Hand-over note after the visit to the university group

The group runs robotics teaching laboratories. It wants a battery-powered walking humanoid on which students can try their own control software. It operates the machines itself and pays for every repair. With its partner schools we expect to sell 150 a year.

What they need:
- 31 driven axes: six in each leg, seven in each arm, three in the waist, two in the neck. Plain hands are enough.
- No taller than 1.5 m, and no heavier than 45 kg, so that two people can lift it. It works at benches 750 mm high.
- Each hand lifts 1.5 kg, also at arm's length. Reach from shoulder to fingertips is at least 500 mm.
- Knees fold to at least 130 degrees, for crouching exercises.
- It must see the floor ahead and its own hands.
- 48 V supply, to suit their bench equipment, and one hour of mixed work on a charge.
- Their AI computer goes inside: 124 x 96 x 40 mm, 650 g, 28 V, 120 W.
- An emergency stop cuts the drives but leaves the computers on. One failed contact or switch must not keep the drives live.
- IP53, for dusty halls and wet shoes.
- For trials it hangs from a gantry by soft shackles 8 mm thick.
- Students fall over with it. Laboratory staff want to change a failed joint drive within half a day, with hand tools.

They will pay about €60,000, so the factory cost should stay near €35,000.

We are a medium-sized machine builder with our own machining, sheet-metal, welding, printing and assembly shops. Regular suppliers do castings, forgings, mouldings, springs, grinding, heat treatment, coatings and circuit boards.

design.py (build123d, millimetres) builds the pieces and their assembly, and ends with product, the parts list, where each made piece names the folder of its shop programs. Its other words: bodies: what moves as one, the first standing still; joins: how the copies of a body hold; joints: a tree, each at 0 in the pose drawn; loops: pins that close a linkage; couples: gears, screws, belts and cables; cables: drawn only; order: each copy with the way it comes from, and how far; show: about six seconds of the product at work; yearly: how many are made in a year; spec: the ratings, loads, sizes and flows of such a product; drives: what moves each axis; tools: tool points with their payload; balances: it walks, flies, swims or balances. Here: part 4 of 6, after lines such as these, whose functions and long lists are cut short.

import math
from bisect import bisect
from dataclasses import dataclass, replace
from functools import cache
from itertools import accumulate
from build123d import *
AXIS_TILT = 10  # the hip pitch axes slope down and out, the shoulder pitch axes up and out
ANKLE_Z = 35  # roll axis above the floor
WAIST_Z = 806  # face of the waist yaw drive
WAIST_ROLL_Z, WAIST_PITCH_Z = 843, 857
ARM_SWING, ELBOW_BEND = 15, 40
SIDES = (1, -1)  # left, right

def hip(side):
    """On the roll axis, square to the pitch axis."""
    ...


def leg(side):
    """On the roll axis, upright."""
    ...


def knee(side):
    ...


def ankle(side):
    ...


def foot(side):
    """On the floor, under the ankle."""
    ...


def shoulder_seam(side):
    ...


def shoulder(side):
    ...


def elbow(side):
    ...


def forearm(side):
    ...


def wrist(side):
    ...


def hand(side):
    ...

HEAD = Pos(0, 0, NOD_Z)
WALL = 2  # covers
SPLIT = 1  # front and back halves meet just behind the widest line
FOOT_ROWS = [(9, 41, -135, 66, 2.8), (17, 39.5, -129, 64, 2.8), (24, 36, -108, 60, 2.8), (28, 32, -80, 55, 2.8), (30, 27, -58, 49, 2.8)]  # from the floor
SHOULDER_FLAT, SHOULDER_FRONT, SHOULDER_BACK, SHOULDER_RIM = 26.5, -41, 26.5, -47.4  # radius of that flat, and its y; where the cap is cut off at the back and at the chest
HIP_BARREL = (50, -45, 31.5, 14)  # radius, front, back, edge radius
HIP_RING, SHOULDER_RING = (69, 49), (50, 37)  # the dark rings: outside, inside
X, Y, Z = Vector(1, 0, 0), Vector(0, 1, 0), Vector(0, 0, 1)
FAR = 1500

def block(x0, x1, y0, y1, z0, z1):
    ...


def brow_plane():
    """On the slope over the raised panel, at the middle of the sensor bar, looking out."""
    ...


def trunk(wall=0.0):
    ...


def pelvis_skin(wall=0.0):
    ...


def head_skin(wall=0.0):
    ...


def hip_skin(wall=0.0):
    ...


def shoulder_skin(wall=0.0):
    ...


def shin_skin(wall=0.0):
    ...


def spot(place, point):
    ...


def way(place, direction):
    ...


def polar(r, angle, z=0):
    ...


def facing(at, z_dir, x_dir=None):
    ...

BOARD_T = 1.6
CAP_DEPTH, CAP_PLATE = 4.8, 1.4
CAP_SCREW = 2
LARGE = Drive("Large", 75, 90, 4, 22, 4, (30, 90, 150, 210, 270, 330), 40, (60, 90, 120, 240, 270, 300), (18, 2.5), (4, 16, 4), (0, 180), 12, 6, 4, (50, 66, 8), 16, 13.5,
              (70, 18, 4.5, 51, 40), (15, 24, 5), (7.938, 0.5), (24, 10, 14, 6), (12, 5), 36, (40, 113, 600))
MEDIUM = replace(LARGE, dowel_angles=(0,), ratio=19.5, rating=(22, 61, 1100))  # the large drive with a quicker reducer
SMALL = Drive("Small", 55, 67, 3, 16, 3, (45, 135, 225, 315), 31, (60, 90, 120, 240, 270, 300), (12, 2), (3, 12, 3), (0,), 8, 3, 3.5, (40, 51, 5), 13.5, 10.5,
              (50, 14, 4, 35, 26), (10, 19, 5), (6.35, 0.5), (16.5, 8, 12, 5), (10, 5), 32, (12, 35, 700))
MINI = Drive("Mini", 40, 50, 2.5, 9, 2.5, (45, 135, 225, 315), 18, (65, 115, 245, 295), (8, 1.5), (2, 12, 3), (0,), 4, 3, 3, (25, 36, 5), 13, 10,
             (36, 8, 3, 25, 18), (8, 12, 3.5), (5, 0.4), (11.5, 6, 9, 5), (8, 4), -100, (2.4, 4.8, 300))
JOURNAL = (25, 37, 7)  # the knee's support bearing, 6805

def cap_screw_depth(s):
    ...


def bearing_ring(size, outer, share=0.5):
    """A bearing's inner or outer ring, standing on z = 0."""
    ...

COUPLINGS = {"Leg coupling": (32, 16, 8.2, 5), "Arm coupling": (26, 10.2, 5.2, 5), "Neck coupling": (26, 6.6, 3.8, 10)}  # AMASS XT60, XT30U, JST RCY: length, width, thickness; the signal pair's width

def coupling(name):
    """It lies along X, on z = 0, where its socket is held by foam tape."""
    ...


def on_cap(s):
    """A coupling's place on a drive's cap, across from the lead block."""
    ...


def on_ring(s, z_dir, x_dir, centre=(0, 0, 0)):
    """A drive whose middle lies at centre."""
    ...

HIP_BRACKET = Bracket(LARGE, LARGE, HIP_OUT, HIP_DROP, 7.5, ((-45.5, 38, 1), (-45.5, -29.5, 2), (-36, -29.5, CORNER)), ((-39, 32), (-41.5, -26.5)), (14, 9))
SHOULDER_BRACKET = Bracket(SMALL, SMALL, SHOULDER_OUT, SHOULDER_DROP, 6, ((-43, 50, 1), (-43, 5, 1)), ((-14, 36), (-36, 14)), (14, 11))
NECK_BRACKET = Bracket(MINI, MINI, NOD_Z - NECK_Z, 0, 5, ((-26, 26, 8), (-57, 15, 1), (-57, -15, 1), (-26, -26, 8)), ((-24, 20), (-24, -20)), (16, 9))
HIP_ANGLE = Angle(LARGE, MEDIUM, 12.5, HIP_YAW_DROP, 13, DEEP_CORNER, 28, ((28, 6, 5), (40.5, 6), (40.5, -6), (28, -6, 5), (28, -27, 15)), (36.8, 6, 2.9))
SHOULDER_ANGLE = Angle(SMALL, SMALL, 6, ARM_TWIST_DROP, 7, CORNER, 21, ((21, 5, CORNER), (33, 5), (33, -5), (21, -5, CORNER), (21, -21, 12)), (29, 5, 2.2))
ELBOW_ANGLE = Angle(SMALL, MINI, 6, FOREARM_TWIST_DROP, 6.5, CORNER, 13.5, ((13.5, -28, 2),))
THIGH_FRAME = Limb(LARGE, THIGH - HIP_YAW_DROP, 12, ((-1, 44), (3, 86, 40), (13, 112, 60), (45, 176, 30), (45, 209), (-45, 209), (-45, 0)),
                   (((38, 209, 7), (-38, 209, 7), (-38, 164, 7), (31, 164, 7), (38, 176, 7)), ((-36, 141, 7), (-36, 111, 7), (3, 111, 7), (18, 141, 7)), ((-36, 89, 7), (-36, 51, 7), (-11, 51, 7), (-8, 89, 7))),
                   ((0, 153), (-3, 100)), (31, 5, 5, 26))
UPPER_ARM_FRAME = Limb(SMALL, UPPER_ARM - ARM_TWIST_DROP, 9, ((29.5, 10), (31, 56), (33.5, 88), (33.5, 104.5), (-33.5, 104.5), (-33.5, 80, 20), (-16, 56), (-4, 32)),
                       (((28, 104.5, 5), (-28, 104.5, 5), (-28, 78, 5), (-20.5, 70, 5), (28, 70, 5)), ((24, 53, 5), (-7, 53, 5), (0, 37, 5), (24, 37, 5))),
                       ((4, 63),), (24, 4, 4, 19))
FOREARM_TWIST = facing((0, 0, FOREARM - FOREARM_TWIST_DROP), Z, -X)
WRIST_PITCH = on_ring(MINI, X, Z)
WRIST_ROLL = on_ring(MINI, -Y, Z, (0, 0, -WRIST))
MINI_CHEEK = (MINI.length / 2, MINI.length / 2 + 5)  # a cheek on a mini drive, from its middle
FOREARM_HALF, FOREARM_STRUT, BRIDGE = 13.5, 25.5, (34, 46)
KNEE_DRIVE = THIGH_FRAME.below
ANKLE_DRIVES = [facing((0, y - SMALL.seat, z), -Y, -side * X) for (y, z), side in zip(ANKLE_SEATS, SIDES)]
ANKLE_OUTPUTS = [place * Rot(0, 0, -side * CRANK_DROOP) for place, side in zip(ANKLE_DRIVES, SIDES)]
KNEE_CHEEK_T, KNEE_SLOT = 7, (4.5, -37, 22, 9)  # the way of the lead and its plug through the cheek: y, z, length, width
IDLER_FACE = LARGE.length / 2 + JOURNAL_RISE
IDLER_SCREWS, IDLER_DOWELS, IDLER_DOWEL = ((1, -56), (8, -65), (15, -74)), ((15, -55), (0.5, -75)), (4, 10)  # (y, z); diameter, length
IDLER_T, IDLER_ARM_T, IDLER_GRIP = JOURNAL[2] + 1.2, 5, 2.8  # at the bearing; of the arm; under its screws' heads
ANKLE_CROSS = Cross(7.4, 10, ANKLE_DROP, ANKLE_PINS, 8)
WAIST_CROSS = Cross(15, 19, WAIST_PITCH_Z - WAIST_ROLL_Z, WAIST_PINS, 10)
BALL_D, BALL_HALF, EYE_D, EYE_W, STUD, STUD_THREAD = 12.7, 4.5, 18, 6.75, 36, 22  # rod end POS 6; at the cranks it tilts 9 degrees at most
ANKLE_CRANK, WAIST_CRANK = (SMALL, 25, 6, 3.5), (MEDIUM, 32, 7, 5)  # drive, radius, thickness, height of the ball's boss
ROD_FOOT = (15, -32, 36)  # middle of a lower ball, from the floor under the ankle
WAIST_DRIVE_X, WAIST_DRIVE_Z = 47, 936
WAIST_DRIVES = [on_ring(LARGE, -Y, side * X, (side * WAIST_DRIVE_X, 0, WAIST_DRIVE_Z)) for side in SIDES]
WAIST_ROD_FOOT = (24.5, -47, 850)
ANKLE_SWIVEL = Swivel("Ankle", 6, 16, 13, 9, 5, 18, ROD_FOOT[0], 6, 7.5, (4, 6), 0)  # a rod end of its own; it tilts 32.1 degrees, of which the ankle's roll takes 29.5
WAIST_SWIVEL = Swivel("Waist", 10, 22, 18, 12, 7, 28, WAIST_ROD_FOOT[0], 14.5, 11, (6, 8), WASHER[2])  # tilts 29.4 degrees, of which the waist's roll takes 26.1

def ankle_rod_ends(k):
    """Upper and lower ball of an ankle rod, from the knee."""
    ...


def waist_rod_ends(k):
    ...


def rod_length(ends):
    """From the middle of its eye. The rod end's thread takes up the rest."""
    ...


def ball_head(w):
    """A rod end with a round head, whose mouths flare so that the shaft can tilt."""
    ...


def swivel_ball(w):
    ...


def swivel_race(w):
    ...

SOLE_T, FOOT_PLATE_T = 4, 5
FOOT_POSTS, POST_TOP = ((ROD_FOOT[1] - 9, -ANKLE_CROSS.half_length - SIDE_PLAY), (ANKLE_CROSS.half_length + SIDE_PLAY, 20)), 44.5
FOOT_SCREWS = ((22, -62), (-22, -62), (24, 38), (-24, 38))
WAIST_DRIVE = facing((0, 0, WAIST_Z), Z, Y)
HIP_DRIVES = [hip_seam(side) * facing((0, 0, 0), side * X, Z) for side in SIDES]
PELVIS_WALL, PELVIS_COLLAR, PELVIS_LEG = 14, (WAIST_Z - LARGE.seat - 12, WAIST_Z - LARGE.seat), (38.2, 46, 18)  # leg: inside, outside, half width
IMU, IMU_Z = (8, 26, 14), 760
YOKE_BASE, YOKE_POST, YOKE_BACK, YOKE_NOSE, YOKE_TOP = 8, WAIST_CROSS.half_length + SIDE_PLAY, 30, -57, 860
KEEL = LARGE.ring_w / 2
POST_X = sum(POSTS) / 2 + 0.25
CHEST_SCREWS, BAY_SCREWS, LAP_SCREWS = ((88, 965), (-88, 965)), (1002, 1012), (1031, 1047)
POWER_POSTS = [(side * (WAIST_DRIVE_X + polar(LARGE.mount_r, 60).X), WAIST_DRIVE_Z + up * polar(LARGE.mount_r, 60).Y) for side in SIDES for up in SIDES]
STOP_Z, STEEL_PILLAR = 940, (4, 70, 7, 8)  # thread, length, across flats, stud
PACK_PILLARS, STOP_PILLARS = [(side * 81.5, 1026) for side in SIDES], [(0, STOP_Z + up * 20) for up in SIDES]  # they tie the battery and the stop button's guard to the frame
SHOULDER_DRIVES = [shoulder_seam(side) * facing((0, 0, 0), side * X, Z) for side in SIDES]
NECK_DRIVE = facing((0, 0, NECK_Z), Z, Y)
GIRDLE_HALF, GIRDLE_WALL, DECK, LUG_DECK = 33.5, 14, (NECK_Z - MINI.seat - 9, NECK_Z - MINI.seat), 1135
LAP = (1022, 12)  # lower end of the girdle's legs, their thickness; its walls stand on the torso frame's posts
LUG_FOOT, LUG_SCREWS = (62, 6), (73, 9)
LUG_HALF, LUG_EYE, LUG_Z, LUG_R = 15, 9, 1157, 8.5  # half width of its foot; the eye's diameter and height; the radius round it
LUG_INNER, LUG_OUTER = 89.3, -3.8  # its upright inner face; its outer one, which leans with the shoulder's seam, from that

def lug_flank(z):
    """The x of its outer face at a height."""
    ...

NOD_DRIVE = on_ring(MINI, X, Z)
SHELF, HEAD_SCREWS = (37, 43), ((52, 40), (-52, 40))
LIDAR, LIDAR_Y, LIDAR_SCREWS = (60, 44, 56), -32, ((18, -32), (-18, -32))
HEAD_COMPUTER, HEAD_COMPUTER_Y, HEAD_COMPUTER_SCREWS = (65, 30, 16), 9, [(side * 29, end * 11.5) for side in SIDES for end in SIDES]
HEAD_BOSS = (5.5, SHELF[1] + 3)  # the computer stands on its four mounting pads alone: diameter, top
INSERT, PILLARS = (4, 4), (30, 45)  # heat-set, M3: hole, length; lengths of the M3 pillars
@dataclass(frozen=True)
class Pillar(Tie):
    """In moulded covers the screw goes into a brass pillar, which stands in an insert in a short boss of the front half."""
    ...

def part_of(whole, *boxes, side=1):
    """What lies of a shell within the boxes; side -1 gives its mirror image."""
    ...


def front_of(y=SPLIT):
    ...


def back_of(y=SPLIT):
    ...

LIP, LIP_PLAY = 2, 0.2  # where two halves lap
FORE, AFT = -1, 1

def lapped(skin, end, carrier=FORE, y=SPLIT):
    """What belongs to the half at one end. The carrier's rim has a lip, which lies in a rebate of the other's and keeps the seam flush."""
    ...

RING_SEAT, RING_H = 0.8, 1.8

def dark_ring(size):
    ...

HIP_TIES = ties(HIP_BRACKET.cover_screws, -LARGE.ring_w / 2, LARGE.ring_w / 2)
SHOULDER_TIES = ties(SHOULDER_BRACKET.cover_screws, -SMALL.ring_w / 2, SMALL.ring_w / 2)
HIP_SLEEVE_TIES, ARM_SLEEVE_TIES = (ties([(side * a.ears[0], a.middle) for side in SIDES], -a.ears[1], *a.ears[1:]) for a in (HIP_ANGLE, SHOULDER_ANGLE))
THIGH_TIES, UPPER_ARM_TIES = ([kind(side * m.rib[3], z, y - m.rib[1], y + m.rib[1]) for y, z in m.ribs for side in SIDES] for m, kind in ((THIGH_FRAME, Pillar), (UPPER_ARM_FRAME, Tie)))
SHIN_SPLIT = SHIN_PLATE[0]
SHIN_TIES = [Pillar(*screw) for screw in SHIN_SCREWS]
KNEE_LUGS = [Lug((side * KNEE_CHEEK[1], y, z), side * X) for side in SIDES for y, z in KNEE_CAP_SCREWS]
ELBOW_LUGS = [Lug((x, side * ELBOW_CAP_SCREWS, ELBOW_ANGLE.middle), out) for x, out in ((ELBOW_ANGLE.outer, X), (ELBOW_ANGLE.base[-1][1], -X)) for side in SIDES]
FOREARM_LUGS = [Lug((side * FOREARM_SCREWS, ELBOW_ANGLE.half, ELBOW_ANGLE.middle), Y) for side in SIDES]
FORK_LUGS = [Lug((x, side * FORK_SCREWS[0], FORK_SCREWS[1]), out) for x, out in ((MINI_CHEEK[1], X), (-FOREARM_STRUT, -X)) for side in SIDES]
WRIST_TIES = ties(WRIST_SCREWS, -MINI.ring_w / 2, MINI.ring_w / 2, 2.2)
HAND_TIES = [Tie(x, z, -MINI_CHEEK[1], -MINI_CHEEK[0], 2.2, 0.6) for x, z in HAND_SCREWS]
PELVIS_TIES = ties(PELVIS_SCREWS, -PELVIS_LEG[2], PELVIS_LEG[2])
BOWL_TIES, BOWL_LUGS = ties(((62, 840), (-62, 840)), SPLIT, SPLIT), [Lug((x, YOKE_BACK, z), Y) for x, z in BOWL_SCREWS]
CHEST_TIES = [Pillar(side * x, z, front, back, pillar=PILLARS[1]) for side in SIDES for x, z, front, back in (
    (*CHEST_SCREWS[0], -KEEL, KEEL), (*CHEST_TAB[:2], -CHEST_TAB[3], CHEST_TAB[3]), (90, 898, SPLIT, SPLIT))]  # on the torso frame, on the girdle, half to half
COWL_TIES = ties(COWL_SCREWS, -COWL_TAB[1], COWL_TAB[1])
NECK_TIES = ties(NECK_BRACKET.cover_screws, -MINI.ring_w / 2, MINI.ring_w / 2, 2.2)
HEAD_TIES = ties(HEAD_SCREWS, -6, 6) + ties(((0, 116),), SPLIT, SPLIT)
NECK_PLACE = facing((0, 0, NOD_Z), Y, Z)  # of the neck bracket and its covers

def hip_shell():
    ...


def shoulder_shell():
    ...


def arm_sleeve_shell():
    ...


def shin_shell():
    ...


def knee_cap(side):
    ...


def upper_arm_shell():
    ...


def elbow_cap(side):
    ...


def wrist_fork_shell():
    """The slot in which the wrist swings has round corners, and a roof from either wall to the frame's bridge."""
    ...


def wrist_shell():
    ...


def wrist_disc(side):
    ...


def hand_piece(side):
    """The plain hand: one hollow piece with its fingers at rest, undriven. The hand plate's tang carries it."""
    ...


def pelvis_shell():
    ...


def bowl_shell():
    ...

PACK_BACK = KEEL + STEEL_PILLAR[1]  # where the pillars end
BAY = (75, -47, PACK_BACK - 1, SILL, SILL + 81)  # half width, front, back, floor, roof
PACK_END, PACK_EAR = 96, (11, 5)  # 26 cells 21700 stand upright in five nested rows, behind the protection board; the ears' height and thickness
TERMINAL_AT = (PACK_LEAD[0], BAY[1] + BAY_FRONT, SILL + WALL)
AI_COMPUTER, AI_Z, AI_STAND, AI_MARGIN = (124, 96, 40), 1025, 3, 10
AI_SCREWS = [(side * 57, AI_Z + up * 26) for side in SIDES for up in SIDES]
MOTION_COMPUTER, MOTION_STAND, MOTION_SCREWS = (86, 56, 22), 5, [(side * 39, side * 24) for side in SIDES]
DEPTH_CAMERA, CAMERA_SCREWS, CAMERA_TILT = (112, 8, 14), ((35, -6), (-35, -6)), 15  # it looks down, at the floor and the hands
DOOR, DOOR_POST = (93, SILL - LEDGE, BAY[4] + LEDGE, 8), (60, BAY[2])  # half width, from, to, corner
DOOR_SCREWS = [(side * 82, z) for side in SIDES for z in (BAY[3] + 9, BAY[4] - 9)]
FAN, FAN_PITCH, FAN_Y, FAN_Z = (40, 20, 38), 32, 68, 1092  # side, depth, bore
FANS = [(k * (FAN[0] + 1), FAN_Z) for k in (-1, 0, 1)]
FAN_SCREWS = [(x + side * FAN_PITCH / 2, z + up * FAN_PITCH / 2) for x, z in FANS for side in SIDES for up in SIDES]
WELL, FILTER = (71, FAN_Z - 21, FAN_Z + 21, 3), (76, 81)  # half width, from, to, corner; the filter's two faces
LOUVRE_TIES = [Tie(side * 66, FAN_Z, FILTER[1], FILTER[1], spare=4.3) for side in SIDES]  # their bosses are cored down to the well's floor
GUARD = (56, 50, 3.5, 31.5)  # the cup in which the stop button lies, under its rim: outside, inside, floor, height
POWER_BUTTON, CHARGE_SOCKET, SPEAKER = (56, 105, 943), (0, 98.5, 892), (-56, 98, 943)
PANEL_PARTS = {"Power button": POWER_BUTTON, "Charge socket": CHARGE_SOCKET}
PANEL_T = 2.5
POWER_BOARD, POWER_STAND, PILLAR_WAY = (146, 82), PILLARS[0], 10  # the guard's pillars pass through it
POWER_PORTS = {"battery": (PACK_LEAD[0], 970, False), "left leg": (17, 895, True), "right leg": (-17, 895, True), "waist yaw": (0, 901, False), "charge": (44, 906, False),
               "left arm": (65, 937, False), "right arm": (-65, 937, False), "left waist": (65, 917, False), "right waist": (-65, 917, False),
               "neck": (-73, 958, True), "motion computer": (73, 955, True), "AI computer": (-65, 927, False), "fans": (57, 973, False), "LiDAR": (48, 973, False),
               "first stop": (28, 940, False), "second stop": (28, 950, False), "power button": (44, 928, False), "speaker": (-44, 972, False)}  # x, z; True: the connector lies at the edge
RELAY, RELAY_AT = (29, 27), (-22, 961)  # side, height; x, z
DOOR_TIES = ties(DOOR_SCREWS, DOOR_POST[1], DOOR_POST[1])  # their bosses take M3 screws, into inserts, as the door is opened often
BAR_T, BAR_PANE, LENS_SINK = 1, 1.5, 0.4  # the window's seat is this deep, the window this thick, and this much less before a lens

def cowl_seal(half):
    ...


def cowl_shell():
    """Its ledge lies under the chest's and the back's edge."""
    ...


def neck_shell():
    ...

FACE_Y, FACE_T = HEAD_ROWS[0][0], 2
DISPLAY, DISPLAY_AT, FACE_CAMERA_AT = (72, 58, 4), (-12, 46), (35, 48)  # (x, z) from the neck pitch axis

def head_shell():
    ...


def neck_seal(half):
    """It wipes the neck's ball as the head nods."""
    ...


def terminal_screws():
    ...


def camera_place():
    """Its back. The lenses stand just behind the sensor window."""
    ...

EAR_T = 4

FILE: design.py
def make_shin_cover_front():
    return part_of(shin_shell(), lapped(shin_skin, FORE, AFT, SHIN_SPLIT))


def make_shin_cover_back():
    return part_of(shin_shell(), lapped(shin_skin, AFT, AFT, SHIN_SPLIT))


def make_shoulder_sleeve_front():
    return part_of(arm_sleeve_shell(), front_of())


def make_shoulder_sleeve_back():
    return part_of(arm_sleeve_shell(), back_of())


def make_upper_arm_cover_front():
    return part_of(upper_arm_shell(), front_of())


def make_upper_arm_cover_back():
    return part_of(upper_arm_shell(), back_of())


def make_wrist_cover_front():
    return part_of(wrist_shell(), front_of())


def make_wrist_cover_back():
    return part_of(wrist_shell(), back_of())


def make_pelvis_cover_front():
    return part_of(pelvis_shell(), lapped(pelvis_skin, FORE))


def make_pelvis_cover_back():
    return part_of(pelvis_shell(), lapped(pelvis_skin, AFT))


def make_waist_cover_front():
    return part_of(bowl_shell(), front_of())


def make_waist_cover_back():
    return part_of(bowl_shell(), back_of())


def make_head_front():
    return part_of(head_shell(), lapped(head_skin, FORE))


def make_head_back():
    return part_of(head_shell(), lapped(head_skin, AFT))


def make_cowl_front():
    return part_of(cowl_shell(), lapped(trunk, FORE))


def make_cowl_back():
    return part_of(cowl_shell(), lapped(trunk, AFT))


def make_neck_seal_front():
    return neck_seal(front_of(SPLIT + LIP))


def make_neck_seal_back():
    return neck_seal(back_of(SPLIT + LIP + LIP_PLAY))


def make_cowl_seal_front():
    return cowl_seal(front_of(SPLIT + LIP))


def make_cowl_seal_back():
    return cowl_seal(back_of(SPLIT + LIP + LIP_PLAY))


def make_neck_cover_right():
    return part_of(neck_shell(), front_of())


def make_neck_cover_left():
    return part_of(neck_shell(), back_of())


def make_left_hip_cover_front():
    return part_of(hip_shell(), lapped(hip_skin, FORE))


def make_left_hip_cover_back():
    return part_of(hip_shell(), lapped(hip_skin, AFT))


def make_left_shoulder_cover_front():
    return part_of(shoulder_shell(), lapped(shoulder_skin, FORE))


def make_left_shoulder_cover_back():
    return part_of(shoulder_shell(), lapped(shoulder_skin, AFT))


def make_knee_cap_left():
    return knee_cap(1)


def make_elbow_cap_left():
    return elbow_cap(1)


def make_wrist_fork_cover_left():
    return part_of(wrist_fork_shell(), block(0, FAR, -FAR, FAR, -FAR, FAR))


def make_left_wrist_disc():
    return wrist_disc(1)


def make_left_hand():
    return hand_piece(1)


def make_right_hip_cover_front():
    return part_of(hip_shell(), lapped(hip_skin, FORE), side=-1)


def make_right_hip_cover_back():
    return part_of(hip_shell(), lapped(hip_skin, AFT), side=-1)


def make_right_shoulder_cover_front():
    return part_of(shoulder_shell(), lapped(shoulder_skin, FORE), side=-1)


def make_right_shoulder_cover_back():
    return part_of(shoulder_shell(), lapped(shoulder_skin, AFT), side=-1)


def make_knee_cap_right():
    return knee_cap(-1)


def make_elbow_cap_right():
    return elbow_cap(-1)


def make_wrist_fork_cover_right():
    return part_of(wrist_fork_shell(), block(0, -FAR, -FAR, FAR, -FAR, FAR))


def make_right_wrist_disc():
    return wrist_disc(-1)


def make_right_hand():
    return hand_piece(-1)


def make_hip_ring():
    return dark_ring(HIP_RING)


def make_shoulder_ring():
    return dark_ring(SHOULDER_RING)


def make_ankle_swivel_race():
    return ball_head(ANKLE_SWIVEL)


def make_ankle_swivel_ball():
    return swivel_ball(ANKLE_SWIVEL)


def make_waist_swivel_race():
    return swivel_race(WAIST_SWIVEL)


def make_waist_swivel_ball():
    return swivel_ball(WAIST_SWIVEL)


def make_leg_coupling():
    return coupling("Leg coupling")


def make_arm_coupling():
    return coupling("Arm coupling")


def make_neck_coupling():
    return coupling("Neck coupling")


def make_knee_bearing_outer():
    return bearing_ring(JOURNAL, True, 0.32)


def make_knee_bearing_inner():
    return bearing_ring(JOURNAL, False, 0.32)


# ---------------------------------------------------------------- where each copy stands, what holds it, and the order of assembly
COPIES, BODIES = {}, {"pelvis": []}
JOINS, JOINTS, LOOPS, COUPLES, DRIVES, ORDER = [], [], [], [], [], []
LEADS, CAPS, PARTINGS = {}, {}, {}  # for the cables: each drive's size, place and body; its cap; each coupling's piece, place and body
HAND_OF = {1: "left", -1: "right"}


def copy_of(piece, place, on):
    COPIES.setdefault(piece, []).append(place)
    name = f"{piece}-{len(COPIES[piece])}"
    BODIES.setdefault(on, []).append(name)
    return name


def triple(v):
    return [round(c, 4) + 0.0 for c in Vector(v)]


def fit(steps, names, comes_from=None, travel=0):
    steps.append({"put": [names] if isinstance(names, str) else list(names), **({"from": triple(comes_from), "travel": round(travel)} if comes_from else {})})
    return names


def group(title, steps):
    ORDER.append({"group": title, "steps": steps})
    return "@" + title


def drive_in(steps, piece, heads, on, reach=0):
    """Screws at their heads' places; those that point the same way go in in one step."""
    ways = {}
    for head in heads:
        ways.setdefault(tuple(triple(way(head, Z))), []).append(copy_of(piece, head, on))
    for out, names in ways.items():
        fit(steps, names, out, float(piece.split("x")[-1]) + 6 + reach)


def fasten(steps, fixings, place, on, side=1, reach=60):
    for piece in dict.fromkeys(f.screw for f in fixings):
        heads = [f.head for f in fixings if f.screw == piece]
        drive_in(steps, piece, [place * facing((side * h.position.X, h.position.Y, h.position.Z), way(h, Z)) for h in heads], on, reach)


def set_inserts(steps, host, places, on):
    names = fit(steps, [copy_of("INSERT M3x4", place, on) for place in places], way(places[0], Z), 10)
    JOINS.extend([name, host, "press"] for name in names)  # melted in hot, and held by their knurls


def front_half(steps, piece, place, on, fixings, travel=110):
    """A moulded one first gets its inserts and pillars."""
    pillars, built = [f for f in fixings if isinstance(f, Pillar)], []
    half = copy_of(piece, place, on)
    if pillars:
        set_inserts(built, fit(built, half), [place * f.foot for f in pillars], on)
        fit(built, [copy_of("Standoff" if f.pillar == PILLARS[0] else "Long standoff", place * f.foot, on) for f in pillars], way(place, Y), 30)
    fit(steps, group(f"{on} front cover", built) if pillars else half, way(place, -Y), travel)
    return half


def halves_on(steps, name, place, on, fixings, side=1, travel=110, ends=("front", "back")):
    front = front_half(steps, f"{name} {ends[0]}", place, on, fixings, travel)
    fit(steps, copy_of(f"{name} {ends[1]}", place, on), way(place, Y), travel)
    fasten(steps, fixings, place, on, side)
    return front


def hinge(name, on, moves, at, axis, span=None):
    JOINTS.append({"name": name, "type": "hinge", "on": on, "moves": moves, "at": triple(at), "axis": triple(axis), **({"range": list(span)} if span else {})})


def joint_drive(name, s, held, turned_to, holder, driven, axis, span, carried=False):
    """A whole drive, built aside. Its housing stands at held on the body holder, its output at turned_to on the body driven; carried: the housing is on the moving link."""
    size, gears, fast, out, steps = s.name, "Medium" if s is MEDIUM else s.name, name + " rotor", way(held, Z), []
    front = lambda names, to=steps: fit(to, names, out, s.length + 5)
    rear = lambda names, to=steps: fit(to, names, -out, s.length + 5)
    at = lambda depth, place=held: place * Pos(0, 0, -depth)
    case = fit(steps, copy_of(f"{size} housing", held, holder))
    coil = rear(copy_of(f"{size} stator", held, holder))
    core, spinning, carrier, wired = [], [], [], []
    wall = fit(core, copy_of(f"{size} bulkhead", held, holder))
    balls = [rear([copy_of(f"{size} rotor bearing outer", at(s.ball_end - k * s.ball[2]), holder), copy_of(f"{size} rotor bearing inner", at(s.ball_end - k * s.ball[2]), fast)], core) for k in (1, 0)]
    sun = front(copy_of(f"{gears} reducer input", held, fast), core)
    front(group(name + " bulkhead", core))
    front(copy_of(f"{gears} reducer ring", held, holder))
    hub = fit(spinning, copy_of(f"{size} rotor hub", held, fast))
    magnets = front(copy_of(f"{size} rotor", held, fast), spinning)
    counter = rear(copy_of(f"{size} rotor encoder ring", held, fast), spinning)
    rear(group(name + " rotor", spinning))
    output = fit(carrier, copy_of(f"{gears} reducer output", turned_to, driven))
    pipe = rear(copy_of(f"{size} cable tube", turned_to, driven), carrier)
    front(group(name + " carrier", carrier))
    rollers = front([copy_of(f"{size} output bearing outer", at(s.bearing_end), holder), copy_of(f"{size} output bearing inner", at(s.bearing_end, turned_to), driven)])
    nut = front(copy_of(f"{size} bearing nut", held, holder))
    flange = front(copy_of(f"{size} output flange", turned_to, driven))
    seal = front(copy_of(f"{size} lip seal", held, holder))
    pins = front([copy_of(f"Dowel {s.dowel[0]}x{s.dowel[1]}", turned_to * Pos(polar(s.out_circle / 2, a, s.dowel[2] - s.dowel[1])), driven) for a in s.dowel_angles])
    liner = front(copy_of(f"{size} bore liner", turned_to, driven))
    pointer = rear(copy_of(f"{size} output encoder ring", turned_to, driven))
    board = fit(wired, copy_of(f"{size} driver board", at(s.board) * Rot(180, 0, 0), holder))
    leads = rear(copy_of("Knee lead block" if "knee" in name else f"{size} lead block", at(s.board + BOARD_T) * Pos(s.leads[0], 0, 0) * Rot(180, 0, 0), holder), wired)
    rear(group(name + " board", wired))
    lid = rear(copy_of("Knee drive cap" if "knee" in name else f"{size} cap", held, holder))
    drive_in(steps, f"ISO10642 M{CAP_SCREW}x{s.screws[1]}", [held * facing(polar(s.can / 2 - 0.1, a, -cap_screw_depth(s)), polar(1, a)) for a in s.cap_angles], holder)
    # Bought rings and shafts are drawn size for size, and the seal as it sits; the rotor's bearings and hub are bonded as well as pressed, and the output bearing is shimmed
    JOINS.extend([[liner, flange, "press"], [coil, case, "glue"], [magnets, hub, "glue"], [counter, hub, "glue"], [hub, sun, "press"], [pipe, output, "glue"], [pointer, pipe, "glue"],
                  [rollers[1], output, "press"], [flange, rollers[1], "press"], [seal, nut, "press"], [leads, board, "solder"], *([pin, flange, "press"] for pin in pins),
                  *([outer, wall, "press"] for outer, _ in balls), *([inner, sun, "press"] for _, inner in balls)])
    hinge(name, *((driven, holder) if carried else (holder, driven)), held.position, axis, span)
    hinge(fast, holder, fast, held.position, axis)
    COUPLES.append({"follows": fast, "drive": name, "ratio": -s.ratio if carried else s.ratio, "between": [sun, output], "unit": True})
    DRIVES.append({"joint": name, "by": [coil, magnets], "rated": s.rating[0], "peak": s.rating[1], "speed": s.rating[2], "brake": False})
    LEADS[name], CAPS[name] = (s, held, holder), lid
    return group(name + " drive", steps)


def seat_drive(steps, built, s, place, on):
    """A drive goes into its ring tail first."""
    fit(steps, built, way(place, Z), s.length + 10)
    drive_in(steps, f"ISO4762 M{s.screw}x{s.screws[0]}", [place * Pos(polar(s.mount_r, a, s.flange_t - s.seat)) for a in s.mount_angles], on, s.seat)


def bolt_face(steps, s, place, wall, on):
    """The longest screws that end inside the carrier's plate."""
    length = max(n for n in (14, 16, 20, 25) if n - wall <= s.plate - 0.5)
    drive_in(steps, f"ISO10642 M{s.screw}x{length}", [place * Pos(polar(s.out_circle / 2, a, wall)) for a in s.out_angles], on)


def couple(steps, name, piece, place, host, on, comes_from=None):
    """Two leads are plugged together, while their cover is still off."""
    JOINS.append([fit(steps, copy_of(piece, place, on), comes_from or way(place, Z), 60 if comes_from else 12), host, "glue"])
    PARTINGS[name] = (piece, place, on)


def couple_on_cap(steps, name, piece):
    s, place, holder = LEADS[name]
    couple(steps, name, piece, place * on_cap(s), CAPS[name], holder)


def through_rods(first, second, joints, ratings):
    """The last two drives work two axes together, by their rods."""
    for entry, joint, other, (rated, peak, speed) in zip((first, second), joints, joints[::-1], ratings):
        entry.update({"joint": joint, "with": other, "rated": rated, "peak": peak, "speed": speed})


def universal(c, name, place, on, pitch_on, roll_on, roll_pin_from):
    """A cross with its four bushes, built aside; returns it and its pins."""
    built, ((pitch, pitch_l), (roll, _)) = [], c.pins
    middle = fit(built, copy_of(f"{name} cross", place, on))
    for at, out, d, _ in c.mouths:
        JOINS.append([fit(built, copy_of(f"Flanged bush {d}", place * facing(at, out), on), out, 20), middle, "press"])
    pins = (copy_of(f"Pin {pitch}x{pitch_l}", place * facing((-pitch_l / 2, 0, 0), X), pitch_on),
            copy_of(f"Pin {roll}x{c.pins[1][1]}", place * facing((0, roll_pin_from, -c.drop), -Y), roll_on))
    return group(on, built), pins


def press_shaft(steps, piece, at, post, on):
    JOINS.append([fit(steps, copy_of(piece, at * facing((0, 0, 0), X), on), X, 50), post, "press"])


def linkage(steps, name, piece, w, ends, upper_on, lower_on, side):
    """A rod with a swivel at its foot and a rod end on top. The lower ball slides onto its shaft; then each ball is clamped by a screw."""
    top, bottom = ends
    along, built, end, face = (top - bottom).normalized(), [], [], bottom + side * X * (w.ball_w / 2)
    place, screw_name = facing(bottom, along, X - along * along.X), "ISO7380 M{}x{}".format(*w.screw)
    shank = fit(built, copy_of(piece, place, name))
    swivel = [copy_of(f"{w.name} swivel race", place, name), copy_of(f"{w.name} swivel ball", facing(bottom, Z, Y), lower_on)]
    if w is ANKLE_SWIVEL:
        fit(built, swivel, -along, 15)  # screwed home against its shoulder
    else:
        JOINS.append([fit(built, swivel, way(place, X), 15)[0], shank, "press"])
    fit(end, [copy_of("Rod end eye", facing(top, along, Y.cross(along)), name), copy_of("Rod end ball", facing(top, Z, X), upper_on)])
    fit(end, copy_of("ISO4035 M6", place * Pos(0, 0, rod_length(ends)), name), -along, 20)
    fit(built, group(f"{name} top", end), along, 20)
    steps.append({"put": [group(name, built)], "path": [triple(side * X * (w.ball_w + 0.2)), triple(Z * 5), triple(side * X * 20)]})
    drive_in(steps, "ISO7380 M6x16", [facing(top - Y * BALL_HALF, -Y)], upper_on)
    if w.washer:
        fit(steps, copy_of("Washer", facing(face, side * X), lower_on), side * X, 10)
    drive_in(steps, screw_name, [facing(face + side * X * w.washer, side * X)], lower_on)
    JOINTS.append({"name": name, "type": "ball", "on": upper_on, "moves": name, "at": triple(top), "axis": triple(Y), "range": {"tilt": [-13, 13], "lean": [-13, 13], "turn": [-70, 70]}})
    LOOPS.append({"between": [name, lower_on], "type": "ball", "at": triple(bottom), "axis": triple(X)})


def turned_round(side):
    return Rot(0, 0, 0 if side > 0 else 180)


def build_leg(steps, side):
    n = HAND_OF[side]
    hip_link, sleeve, thigh, shin, middle, sole = (f"{n} {part}" for part in ("hip", "hip angle", "thigh", "shin", "ankle cross", "foot"))
    at_hip, at_leg, at_knee, at_foot = hip(side), leg(side), knee(side), foot(side)
    bracket_at, pitch_at, roll_at = at_hip * turned_round(side), HIP_DRIVES[SIDES.index(side)], at_hip * on_ring(LARGE, Y, -side * X)
    seat_drive(steps, joint_drive(f"{n} hip pitch", LARGE, pitch_at, bracket_at * HIP_BRACKET.below, "pelvis", hip_link, way(at_hip, -X), (-150, 160)), LARGE, pitch_at, "pelvis")
    fit(steps, copy_of("Hip bracket", bracket_at, hip_link), way(pitch_at, Z), 40)
    bolt_face(steps, LARGE, bracket_at * HIP_BRACKET.below, HIP_BRACKET.foot_t, hip_link)
    seat_drive(steps, joint_drive(f"{n} hip roll", LARGE, roll_at, at_leg * HIP_ANGLE.above, hip_link, sleeve, -side * Y, (-25, 150)), LARGE, roll_at, hip_link)
    couple_on_cap(steps, f"{n} hip roll", "Leg coupling")
    cover = halves_on(steps, f"{n.title()} hip cover", at_hip, hip_link, HIP_TIES, side)
    JOINS.append([fit(steps, copy_of("Hip ring", at_hip * facing((0, HIP_BARREL[1] + RING_SEAT, 0), -Y), hip_link), -Y, 10), cover, "glue"])

    upper, yaw_at, knee_at = [], at_knee * THIGH_FRAME.above, at_knee * KNEE_DRIVE
    bone = fit(upper, copy_of("Thigh frame", at_knee, thigh))
    seat_drive(upper, joint_drive(f"{n} hip yaw", MEDIUM, yaw_at, yaw_at, thigh, sleeve, side * Z, (-90, 90), True), LARGE, yaw_at, thigh)
    link = fit(upper, copy_of("Hip angle", at_leg, sleeve), Z, 30)
    bolt_face(upper, LARGE, yaw_at, HIP_ANGLE.base_t, sleeve)
    seat_drive(upper, joint_drive(f"{n} knee", LARGE, knee_at, knee_at, thigh, shin, X, (0, 145)), LARGE, knee_at, thigh)
    couple(upper, f"{n} knee", "Leg coupling", at_knee * facing((-LARGE.ring_w / 2, -24, THIGH_FRAME.ribs[1][1]), -X, Z), bone, thigh)
    fit(steps, group(thigh, upper), Y, 120)
    bolt_face(steps, LARGE, at_leg * HIP_ANGLE.above, HIP_ANGLE.cheek_t, sleeve)
    couple(steps, f"{n} hip yaw", "Leg coupling", at_leg * facing((0, HIP_ANGLE.outer, -28), Y, Z), link, sleeve)
    halves_on(steps, "Hip sleeve", at_leg, sleeve, HIP_SLEEVE_TIES)

    lower, shoe = [], []
    frame = fit(lower, copy_of("Shin frame", at_knee, shin))
    dowels = fit(lower, [copy_of("Dowel {}x{}".format(*IDLER_DOWEL), at_knee * facing((-IDLER_FACE - IDLER_DOWEL[1] / 2 + 0.5, y, z), X), shin) for y, z in IDLER_DOWELS], -X, 15)
    JOINS.extend([pin, frame, "press"] for pin in dowels)
    cranks = [f"{n} {level} ankle crank" for level in ("upper", "lower")]
    for name, seat, output in zip(cranks, ANKLE_DRIVES, ANKLE_OUTPUTS):
        place, turned_to = at_knee * seat, at_knee * output
        seat_drive(lower, joint_drive(name, SMALL, place, turned_to, shin, name, way(place, -X).cross(Z), (-51, 72)), SMALL, place, shin)
        fit(lower, copy_of("Ankle crank", turned_to, name), -Y, 20)
        bolt_face(lower, SMALL, turned_to, ANKLE_CRANK[2], name)
    built, pins = universal(ANKLE_CROSS, "Ankle", ankle(side), middle, shin, sole, FOOT_POSTS[1][1])
    fit(lower, built, -Z, 30)
    JOINS.append([fit(lower, pins[0], X, 60), frame, "press"])
    top = fit(shoe, copy_of("Foot cover", at_foot, sole))
    set_inserts(shoe, top, [at_foot * facing((x, y, FOOT_ROWS[0][0]), -Z) for x, y in FOOT_SCREWS], sole)
    plate = fit(shoe, copy_of("Foot plate", at_foot, sole), -Z, 45)
    press_shaft(shoe, "Ankle ball shaft", at_foot * Pos(0, *ROD_FOOT[1:]), plate, sole)
    drive_in(shoe, "ISO10642 M3x10", [at_foot * facing((x, y, SOLE_T), -Z) for x, y in FOOT_SCREWS], sole)
    JOINS.append([fit(shoe, copy_of("Sole", at_foot, sole), -Z, 10), plate, "glue"])
    fit(lower, group(sole, shoe), -Z, 30)
    JOINS.append([fit(lower, pins[1], Y, 95), plate, "press"])
    hinge(f"{n} ankle pitch", shin, middle, ankle(side).position, X, (-45, 35))  # 45 toes up, 35 toes down
    hinge(f"{n} ankle roll", middle, sole, spot(at_foot, (0, 0, ANKLE_Z)), Y, (-25, 25))
    for k, (level, piece) in enumerate((("upper", "Long ankle rod"), ("lower", "Short ankle rod"))):
        linkage(lower, f"{n} {level} ankle rod", piece, ANKLE_SWIVEL, [spot(at_knee, p) for p in ankle_rod_ends(k)], cranks[k], sole, SIDES[k])
    # The drivers hold each ankle drive to 28 N m, for the sake of its thin output bearing
    through_rods(*DRIVES[-2:], (f"{n} ankle pitch", f"{n} ankle roll"), ((30, 70, 545), (14, 33, 1165)))
    fit(steps, group(shin, lower), X, 90)
    bolt_face(steps, LARGE, knee_at, KNEE_CHEEK_T, shin)
    for name in cranks:
        couple_on_cap(steps, name, "Leg coupling")
    support = at_knee * facing((-IDLER_FACE, 0, 0), -X)
    rings = fit(steps, [copy_of("Knee bearing outer", support, shin), copy_of("Knee bearing inner", support, thigh)], -X, 15)
    JOINS.append([rings[1], CAPS[f"{n} knee"], "press"])
    JOINS.append([rings[0], fit(steps, copy_of("Knee cheek", at_knee, shin), -X, 20), "press"])
    drive_in(steps, "ISO7380 M4x10", [at_knee * facing((-IDLER_FACE - IDLER_GRIP, y, z), -X) for y, z in IDLER_SCREWS], shin)
    halves_on(steps, "Thigh cover", at_knee, thigh, THIGH_TIES)
    halves_on(steps, "Shin cover", at_knee, shin, SHIN_TIES)
    for end in SIDES:
        fit(steps, copy_of(f"Knee cap {HAND_OF[end]}", at_knee, shin), end * X, 30)
    fasten(steps, KNEE_LUGS, at_knee, shin, reach=5)

def build_arm(steps, side):
    n = HAND_OF[side]
    shoulder_link, sleeve, upper_arm, fore, fork, wrist_link, palm = (f"{n} {part}" for part in ("shoulder", "shoulder angle", "upper arm", "forearm", "wrist fork", "wrist", "hand"))
    at_shoulder, at_elbow, at_fore, at_wrist, at_hand = shoulder(side), elbow(side), forearm(side), wrist(side), hand(side)
    bracket_at, pitch_at, roll_at = at_shoulder * turned_round(side), SHOULDER_DRIVES[SIDES.index(side)], at_shoulder * on_ring(SMALL, Y, -side * X)
    seat_drive(steps, joint_drive(f"{n} shoulder pitch", SMALL, pitch_at, bracket_at * SHOULDER_BRACKET.below, "torso", shoulder_link, way(at_shoulder, -X), (ARM_SWING - 160, ARM_SWING + 160)), SMALL, pitch_at, "torso")
    fit(steps, copy_of("Shoulder bracket", bracket_at, shoulder_link), way(pitch_at, Z), 30)
    bolt_face(steps, SMALL, bracket_at * SHOULDER_BRACKET.below, SHOULDER_BRACKET.foot_t, shoulder_link)
    seat_drive(steps, joint_drive(f"{n} shoulder roll", SMALL, roll_at, at_shoulder * SHOULDER_ANGLE.above, shoulder_link, sleeve, way(at_shoulder, -side * Y), (-10, 150 - AXIS_TILT)), SMALL, roll_at, shoulder_link)
    couple_on_cap(steps, f"{n} shoulder roll", "Arm coupling")
    cover = halves_on(steps, f"{n.title()} shoulder cover", at_shoulder, shoulder_link, SHOULDER_TIES, side, 80)
    JOINS.append([fit(steps, copy_of("Shoulder ring", at_shoulder * facing((0, SHOULDER_FRONT + RING_SEAT, 0), -Y), shoulder_link), way(at_shoulder, -Y), 10), cover, "glue"])

    upper, twist_at, elbow_at, elbow_out = [], at_elbow * UPPER_ARM_FRAME.above, at_elbow * UPPER_ARM_FRAME.below, at_fore * UPPER_ARM_FRAME.below
    fit(upper, copy_of("Upper arm frame", at_elbow, upper_arm))
    seat_drive(upper, joint_drive(f"{n} arm twist", SMALL, twist_at, twist_at, upper_arm, sleeve, way(at_elbow, side * Z), (-150, 150), True), SMALL, twist_at, upper_arm)
    link = fit(upper, copy_of("Shoulder angle", at_shoulder, sleeve), way(at_elbow, Z), 30)
    bolt_face(upper, SMALL, twist_at, SHOULDER_ANGLE.base_t, sleeve)
    seat_drive(upper, joint_drive(f"{n} elbow", SMALL, elbow_at, elbow_out, upper_arm, fore, way(at_elbow, -X), (-ELBOW_BEND, 130 - ELBOW_BEND)), SMALL, elbow_at, upper_arm)
    couple_on_cap(upper, f"{n} elbow", "Arm coupling")
    halves_on(upper, "Upper arm cover", at_elbow, upper_arm, UPPER_ARM_TIES, travel=80)

    lower, inner, joint, down_arm = [], [], [], way(at_fore, -Z)
    turn_at, pitch_at, roll_at = at_wrist * FOREARM_TWIST, at_wrist * WRIST_PITCH, at_wrist * WRIST_ROLL
    bone = fit(inner, copy_of("Forearm frame", at_wrist, fork))
    seat_drive(inner, joint_drive(f"{n} forearm twist", MINI, turn_at, turn_at, fork, fore, -side * down_arm, (-110, 110), True), MINI, turn_at, fork)
    hinged = fit(lower, copy_of("Elbow angle", at_fore * Rot(0, 0, -90), fore))
    fit(lower, copy_of("Forearm cover", at_fore, fore), down_arm, 30)
    fasten(lower, FOREARM_LUGS, at_fore, fore, reach=20)
    fit(lower, group(fork, inner), down_arm, 80)
    bolt_face(lower, MINI, turn_at, ELBOW_ANGLE.base_t, fore)
    fit(upper, group(fore, lower), way(at_fore, X), 70)
    bolt_face(upper, SMALL, elbow_out, ELBOW_ANGLE.cheek_t, fore)
    couple(upper, f"{n} forearm twist", "Arm coupling", at_fore * facing((ELBOW_ANGLE.outer, 12, 0), X, Z), hinged, fore)
    for end in SIDES:
        fit(upper, copy_of(f"Elbow cap {HAND_OF[end]}", at_fore, fore), way(at_fore, end * X), 30)
    fasten(upper, ELBOW_LUGS, at_fore, fore, reach=10)

    fit(joint, copy_of("Wrist frame", at_wrist, wrist_link))
    seat_drive(joint, joint_drive(f"{n} wrist pitch", MINI, pitch_at, pitch_at, wrist_link, fork, way(at_wrist, -X), (-80, 80), True), MINI, pitch_at, wrist_link)
    seat_drive(joint, joint_drive(f"{n} wrist roll", MINI, roll_at, roll_at, wrist_link, palm, way(at_wrist, -side * Y), (-60, 60)), MINI, roll_at, wrist_link)
    couple_on_cap(joint, f"{n} wrist roll", "Arm coupling")
    halves_on(joint, "Wrist cover", at_wrist, wrist_link, WRIST_TIES, travel=60)
    fit(upper, group(wrist_link, joint), way(at_wrist, -X), 55)
    bolt_face(upper, MINI, pitch_at, MINI_CHEEK[1] - MINI_CHEEK[0], fork)
    couple(upper, f"{n} wrist pitch", "Arm coupling", at_wrist * facing((0, -FOREARM_HALF, sum(BRIDGE) / 2), -Y, -X), bone, fork, way(at_wrist, -(Y + Z).normalized()))
    for end in SIDES:
        fit(upper, copy_of(f"Wrist fork cover {HAND_OF[end]}", at_wrist, fork), way(at_wrist, end * X), 45)
    fasten(upper, FORK_LUGS, at_wrist, fork, reach=10)
    fit(upper, copy_of("Hand plate", at_hand, palm), way(at_hand, -Y), 15)
    bolt_face(upper, MINI, roll_at, MINI_CHEEK[1] - MINI_CHEEK[0], palm)
    fit(upper, copy_of(f"{n.title()} wrist disc", at_hand, palm), way(at_hand, -Y), 20)
    fit(upper, copy_of(f"{n.title()} hand", at_hand, palm), down_arm, 50)
    fasten(upper, HAND_TIES, at_hand, palm)
    fit(steps, group(upper_arm, upper), way(at_shoulder, Y), 90)
    bolt_face(steps, SMALL, at_shoulder * SHOULDER_ANGLE.above, SHOULDER_ANGLE.cheek_t, sleeve)
    couple(steps, f"{n} arm twist", "Arm coupling", at_shoulder * facing((0, SHOULDER_ANGLE.outer, -21), Y, Z), link, sleeve)
    halves_on(steps, "Shoulder sleeve", at_shoulder, sleeve, ARM_SLEEVE_TIES, travel=80)


def build_waist(steps):
    here = Location()
    seat_drive(steps, joint_drive("waist yaw", MEDIUM, WAIST_DRIVE, WAIST_DRIVE, "pelvis", "waist", Z, (-150, 150)), LARGE, WAIST_DRIVE, "pelvis")
    for side in SIDES:
        couple(steps, f"{HAND_OF[side]} hip pitch", "Leg coupling", facing((side * 17, 0, WAIST_Z - LARGE.length), -Z, -side * Y), CAPS["waist yaw"], "pelvis", -Y)
    saddle = []
    yoke = fit(saddle, copy_of("Waist yoke", here, "waist"))
    press_shaft(saddle, "Waist ball shaft", Pos(0, *WAIST_ROD_FOOT[1:]), yoke, "waist")
    fit(steps, group("yoke", saddle), Z, 20)
    bolt_face(steps, LARGE, WAIST_DRIVE, YOKE_BASE, "waist")
    built, pins = universal(WAIST_CROSS, "Waist", Pos(0, 0, WAIST_PITCH_Z), "waist cross", "torso", "waist", YOKE_BACK)
    fit(steps, built, Z, 45)
    JOINS.append([fit(steps, pins[1], Y, 70), yoke, "press"])
    frame = fit(steps, copy_of("Torso frame", here, "torso"), Z, 30)
    JOINS.append([fit(steps, pins[0], X, 60), frame, "press"])
    hinge("waist roll", "waist", "waist cross", (0, 0, WAIST_ROLL_Z), Y, (-20, 20))
    hinge("waist pitch", "waist cross", "torso", (0, 0, WAIST_PITCH_Z), X, (-30, 30))
    for k, (side, place) in enumerate(zip(SIDES, WAIST_DRIVES)):
        name = f"{HAND_OF[side]} waist crank"
        seat_drive(steps, joint_drive(name, MEDIUM, place, place, "torso", name, side * Y, (-47, 52)), LARGE, place, "torso")
        fit(steps, copy_of("Waist crank", place, name), -Y, 20)
        bolt_face(steps, LARGE, place, WAIST_CRANK[2], name)
        linkage(steps, f"{HAND_OF[side]} waist rod", "Waist rod", WAIST_SWIVEL, waist_rod_ends(k), name, "waist", side)
    through_rods(*DRIVES[-2:], ("waist pitch", "waist roll"), ((64, 179, 740), (33, 93, 1430)))
    halves_on(steps, "Waist cover", here, "waist", BOWL_TIES + BOWL_LUGS)


def build_torso(steps):
    here, bay, wired, stop, (_, front, _, _, roof) = Location(), [], [], [], BAY
    pillars = lambda spots: fit(steps, [copy_of("Steel pillar", facing((x, KEEL, z), Y, X), "torso") for x, z in spots], Y, 30)
    fit(steps, [copy_of("Standoff", facing((x, KEEL, z), Y), "torso") for x, z in POWER_POSTS], Y, 30)
    pillars(STOP_PILLARS)
    board = fit(wired, copy_of("Power board", facing((0, KEEL + POWER_STAND, WAIST_DRIVE_Z), Y, -X), "torso"))
    JOINS.append([fit(wired, copy_of("Drive relay", facing((RELAY_AT[0], KEEL + POWER_STAND + BOARD_T, RELAY_AT[1]), Y, -X), "torso"), Y, 10), board, "solder"])
    fit(steps, group("power board", wired), Y, 50)
    drive_in(steps, "ISO7380 M3x6", [facing((x, KEEL + POWER_STAND + BOARD_T, z), Y) for x, z in POWER_POSTS], "torso")
    guard_at = facing((0, PACK_BACK, STOP_Z), Y, X)
    cup = fit(stop, copy_of("Stop guard", guard_at, "torso"))
    fit(stop, copy_of("Stop button", guard_at * Pos(0, 0, GUARD[2]), "torso"), Y, 65)
    fit(stop, copy_of("Button nut", guard_at * Rot(180, 0, 0), "torso"), -Y, 40)
    JOINS.append([fit(stop, copy_of("Guard seal", guard_at, "torso"), Y, 15), cup, "glue"])
    fit(steps, group("stop", stop), Y, 40)
    drive_in(steps, "ISO7380 M4x10", [facing((x, PACK_BACK + GUARD[2], z), Y) for x, z in STOP_PILLARS], "torso", 30)
    case = fit(bay, copy_of("Battery bay", here, "torso"))
    set_inserts(bay, case, [facing((x, DOOR_POST[1], z), Y) for x, z in DOOR_SCREWS], "torso")
    fit(bay, copy_of("Battery terminal", Pos(TERMINAL_AT), "torso"), Y, 130)
    drive_in(bay, "TAPPING 2.9x9.5", [facing((x, front, z), -Y) for x, z in terminal_screws()], "torso")
    fit(bay, copy_of("AI computer", facing((0, front - AI_STAND, AI_Z), -Y, X), "torso"), -Y, 50)
    drive_in(bay, "TAPPING 2.9x9.5", [facing((x, front - AI_STAND - EAR_T, z), -Y) for x, z in AI_SCREWS], "torso", 20)
    fit(bay, copy_of("Depth camera", camera_place(), "torso"), -Y, 30)
    drive_in(bay, "TAPPING 2.9x16", [camera_place() * facing((x, -DEPTH_CAMERA[1], z), -Y) for x, z in CAMERA_SCREWS], "torso")
    fit(bay, copy_of("Motion computer", Pos(0, 0, roof + MOTION_STAND), "torso"), Z, 40)
    drive_in(bay, "TAPPING 2.9x9.5", [Pos(x, y, roof + MOTION_STAND + EAR_T) for x, y in MOTION_SCREWS], "torso", 15)
    fit(steps, group("battery bay", bay), Z, 85)
    drive_in(steps, "ISO7380 M3x10", [facing((side * POST_X, KEEL + 4, z), Y) for side in SIDES for z in BAY_SCREWS], "torso", 70)
    pillars(PACK_PILLARS)
    fit(steps, copy_of("Shoulder girdle", here, "torso"), Z, 80)
    drive_in(steps, "ISO4762 M5x22", [facing((side * POST_X, -KEEL - LAP[1], z), -Y) for side in SIDES for z in LAP_SCREWS], "torso", 40)


def taped(title, piece, seal, place, comes_from, on="torso"):
    """A piece with its sealing tape, built aside."""
    built = []
    host = fit(built, copy_of(piece, place, on))
    JOINS.append([fit(built, copy_of(seal, place, on), comes_from, 70), host, "glue"])
    return group(title, built)


def cowl_on(steps):
    here = Location()
    for side in SIDES:
        built, place = [], turned_round(side)
        lug = fit(built, copy_of("Lifting lug", place, "torso"))
        for face in (place * facing((LUG_INNER, 0, LUG_Z), -X), place * facing((lug_flank(LUG_Z), 0, LUG_Z), way(shoulder_seam(1), X))):
            JOINS.append([fit(built, copy_of("Lug seal", face, "torso"), way(face, Z), 5), lug, "glue"])
        fit(steps, group(f"{HAND_OF[side]} lug", built), Z, 20)
    drive_in(steps, "ISO10642 M5x12", [Pos(side * LUG_SCREWS[0], end * LUG_SCREWS[1], LUG_DECK + LUG_FOOT[1]) for side in SIDES for end in SIDES], "torso", 25)
    for end, name in ((FORE, "front"), (AFT, "back")):
        fit(steps, taped(f"cowl {name}", f"Cowl {name}", f"Cowl seal {name}", here, end * Y), end * Y, 110)
    fasten(steps, COWL_TIES, here, "torso", reach=70)


def build_head(steps):
    seat_drive(steps, joint_drive("neck yaw", MINI, NECK_DRIVE, NECK_DRIVE, "torso", "neck", Z, (-80, 80)), MINI, NECK_DRIVE, "torso")
    fit(steps, copy_of("Neck bracket", NECK_PLACE, "neck"), Z, 20)
    bolt_face(steps, MINI, NECK_DRIVE, NECK_BRACKET.foot_t, "neck")
    nod_at = HEAD * NOD_DRIVE
    seat_drive(steps, joint_drive("neck pitch", MINI, nod_at, nod_at, "neck", "head", X, (-30, 30)), MINI, nod_at, "neck")
    couple_on_cap(steps, "neck pitch", "Neck coupling")
    skull, face = [], []
    fit(skull, copy_of("Head frame", HEAD, "head"))
    fit(skull, copy_of("LiDAR", HEAD * Pos(0, LIDAR_Y, SHELF[1]), "head"), Z, 10)
    drive_in(skull, "ISO10642 M3x10", [HEAD * facing((x, y, SHELF[0]), -Z) for x, y in LIDAR_SCREWS], "head")
    fit(skull, copy_of("Head computer", HEAD * Pos(0, HEAD_COMPUTER_Y, HEAD_BOSS[1]), "head"), Z, 10)
    drive_in(skull, "ISO4762 M2.5x6", [HEAD * Pos(x, HEAD_COMPUTER_Y + y, HEAD_BOSS[1] + BOARD_T) for x, y in HEAD_COMPUTER_SCREWS], "head", 15)
    fit(steps, group("head frame", skull), X, 60)
    bolt_face(steps, MINI, nod_at, MINI_CHEEK[1] - MINI_CHEEK[0], "head")
    cowl_on(steps)
    halves_on(steps, "Neck cover", NECK_PLACE, "neck", NECK_TIES, travel=60, ends=("right", "left"))
    mask = fit(face, copy_of("Head front", HEAD, "head"))
    for piece, place, comes_from in (("Display", Pos(DISPLAY_AT[0], FACE_Y + WALL, DISPLAY_AT[1]), Y), ("Face camera", Pos(FACE_CAMERA_AT[0], FACE_Y + WALL, FACE_CAMERA_AT[1]), Y),
                                     ("Neck seal front", Location(), Y), ("Face window", Pos(0, FACE_Y, 0), -Y), ("Bezel", Location(), -Y)):
        JOINS.append([fit(face, copy_of(piece, HEAD * place, "head"), comes_from, 80), mask, "glue"])
    fit(steps, group("face", face), -Y, 100)
    fit(steps, taped("head back", "Head back", "Neck seal back", HEAD, -Y, "head"), Y, 100)
    fasten(steps, HEAD_TIES, HEAD, "head", reach=75)


def close_torso(steps):
    here, rear = Location(), []
    chest = front_half(steps, "Chest shell", here, "torso", CHEST_TIES)
    JOINS.append([fit(steps, copy_of("Sensor window", brow_plane().offset(-BAR_T).location, "torso"), brow_plane().z_dir, 10), chest, "glue"])
    back = fit(rear, copy_of("Back shell", here, "torso"))
    fit(rear, [copy_of("Fan", facing((x, FAN_Y, z), -Y, X), "torso") for x, z in FANS], -Y, 70)
    drive_in(rear, "TAPPING 2.9x25", [facing((x, FAN_Y - FAN[1], z), -Y) for x, z in FAN_SCREWS], "torso", 40)
    fit(rear, copy_of("Air filter", facing((0, FILTER[0], FAN_Z), Y, X), "torso"), Y, 40)
    fit(rear, copy_of("Louvre", here, "torso"), Y, 35)
    fasten(rear, LOUVRE_TIES, here, "torso", reach=15)
    JOINS.append([fit(rear, copy_of("Speaker", facing(SPEAKER, -Y), "torso"), -Y, 105), back, "glue"])
    for piece, at in PANEL_PARTS.items():
        fit(rear, copy_of(piece, facing(at, Y), "torso"), Y, 40)
        fit(rear, copy_of("Button nut", facing(Vector(at) - Y * PANEL_T, -Y), "torso"), -Y, 110)
    fit(steps, group("back", rear), Y, 120)
    fasten(steps, CHEST_TIES, here, "torso", reach=100)
    fit(steps, copy_of("Battery", here, "torso"), Y, 165)
    drive_in(steps, "ISO7380 M4x12", [facing((x, PACK_BACK + PACK_EAR[1], z), Y) for x, z in PACK_PILLARS], "torso", 25)
    fit(steps, taped("door", "Battery door", "Door seal", here, -Y), Y, 40)
    drive_in(steps, "ISO7380 M3x8", [tie.head for tie in DOOR_TIES], "torso", 25)


def build_robot():
    steps = []
    fit(steps, copy_of("Pelvis frame", Location(), "pelvis"))
    fit(steps, copy_of("Inertial unit", Pos(PELVIS_LEG[1], 0, IMU_Z), "pelvis"), X, 20)
    drive_in(steps, "ISO4762 M2.5x6", [facing((PELVIS_LEG[1] + 3.5, side * 10, IMU_Z), X) for side in SIDES], "pelvis")
    for side in SIDES:
        build_leg(steps, side)
    build_waist(steps)
    halves_on(steps, "Pelvis cover", Location(), "pelvis", PELVIS_TIES)
    build_torso(steps)
    for side in SIDES:
        build_arm(steps, side)
    build_head(steps)
    close_torso(steps)
    ORDER.extend(steps)


build_robot()


def placed(name, piece):
    return [place * piece for place in COPIES[name]]


# ---------------------------------------------------------------- cables
# Each is a bundle of loose, thin-walled ETFE cores without a jacket, which twist in a drive's lined bore. A drive leaves the bench with both its leads: one is threaded through its own bore,
# and both then get their plugs. On the robot no plug passes a bore, only a link's pilot, slot or window, and each pair is mated before its cover goes on.
# Braid over edges, ties either side of each joint and the CAN end plugs are not drawn
CABLES = []
LEG_BUS, ARM_BUS, THIN = 4.2, 3, 2  # across two power cores of 14, 18 or 24 AWG (2.03, 1.42, 0.91 each), with a CAN pair in the gaps between them
WAIST_BUS, TRUNK, PACK_CORE = 3.4, 6.3, 3.6  # the same of 16 AWG; both legs' and the waist yaw drive's cores together; one core of 10 AWG
DATA, HEAD_LEAD = 1.4, 2  # a twisted pair of 26 AWG; the Ethernet pair together with the one that brings the LiDAR its 12 V
CORE = 1.2  # a single wire, 20 AWG


def on(body_name, place, *points):
    return [(body_name, spot(place, p)) for p in points]


def cable(d, *stretches, finish="black rubber"):
    """A cable through corner points, each rounded to three diameters where its legs allow."""
    names, points = zip(*(corner for stretch in stretches for corner in stretch))
    legs = [b - a for a, b in zip(points, points[1:])]
    wanted = [0, *(3 * d * math.tan(math.radians(a.get_angle(b)) / 2) for a, b in zip(legs, legs[1:])), 0]
    share = [min(1, (leg.length - 0.2) / (a + b + 0.01)) for leg, a, b in zip(legs, wanted, wanted[1:])]
    taken = [0, *(w * min(a, b) for w, a, b in zip(wanted[1:], share, share[1:])), 0]
    through = []
    for k, ahead in enumerate(leg.normalized() for leg in legs):
        through += [[names[k], triple(points[k] + ahead * taken[k]), triple(ahead)], [names[k + 1], triple(points[k + 1] - ahead * taken[k + 1]), triple(ahead)]]
    CABLES.append({"d": d, "finish": finish, "through": through})


def twin_lead(*points):
    """A red and a black core side by side, in the torso."""
    for shift, colour in ((0.5, "red"), (-0.5, "black")):
        cable(CORE, on("torso", Pos(shift, shift, shift), *points), finish=f"{colour} rubber")


def lead(name, k, *points):
    """The end at one of the two leads of a drive's block, after points (x, y, height over the cap) in the drive."""
    s, place, holder = LEADS[name]
    return on(holder, place, *((x, y, -s.length - h) for x, y, h in (*points, (s.leads[0] + 1.5, k * s.leads[2] / 4, s.leads[3] - CAP_DEPTH))))


def into_bore(name, k, d):
    """From the block, over the cap and into the drive's bore."""
    s = LEADS[name][0]
    rise = s.leads[3] - CAP_DEPTH + d
    return lead(name, k, (0, 0, rise), (s.leads[0] + 1.5 - d / 2, k * s.leads[2] / 4, rise))[::-1]


def plug(name, end, straight):
    """The end at one end of a coupling, after a straight."""
    piece, place, holder = PARTINGS[name]
    length, _, t, _ = COUPLINGS[piece]
    return on(holder, place, *((end * (length / 2 + out), 0, t / 2) for out in (straight, 0)))


def round_cap(name, end, d):
    """From the coupling on a drive's cap, along the rim to the block."""
    s = LEADS[name][0]
    (x, _, width, height), rim, half = s.leads, 0.38 * s.can + 5 * (s is MINI), COUPLINGS[PARTINGS[name][0]][0] / 2
    rise = height - CAP_DEPTH + 1.2 * d
    cable(d, plug(name, end, rim - half)[::-1], lead(name, end, (x, end * (rim - 4), rise), (x + 1.5, end * (width / 4 + d / 2), rise)))


def down_cheek(body_name, place, a, name, d):
    """Out of one drive to the coupling on the cheek, and from there through the slot into the next."""
    y, z = a.outer + COUPLINGS[PARTINGS[name][0]][2] / 2, a.top - (1 if a is HIP_ANGLE else 0)
    cheek = lambda *points: on(body_name, place, *points)
    upper, lower = plug(name, 1, 10), plug(name, -1, 8)[::-1]
    if a.ears:  # it lies in line; at the elbow, beside the pilot
        upper, lower = upper[1:], lower[:1]
    else:
        upper, lower = cheek((0, y, 23)) + upper, lower + cheek((0, y, -30))
    return cheek((0, y, 0)) + upper, lower + cheek((0, y, z), (0, -d / 4, z)) + into_bore(name, 1, d)[::-1]


def port(name):
    """Where a cable meets its connector on the power board."""
    x, z, lying = POWER_PORTS[name]
    return x - (math.copysign(4, x) if abs(x) == POWER_BOARD[0] / 2 else 0), KEEL + POWER_STAND + BOARD_T + (3 if lying else 0.5), z
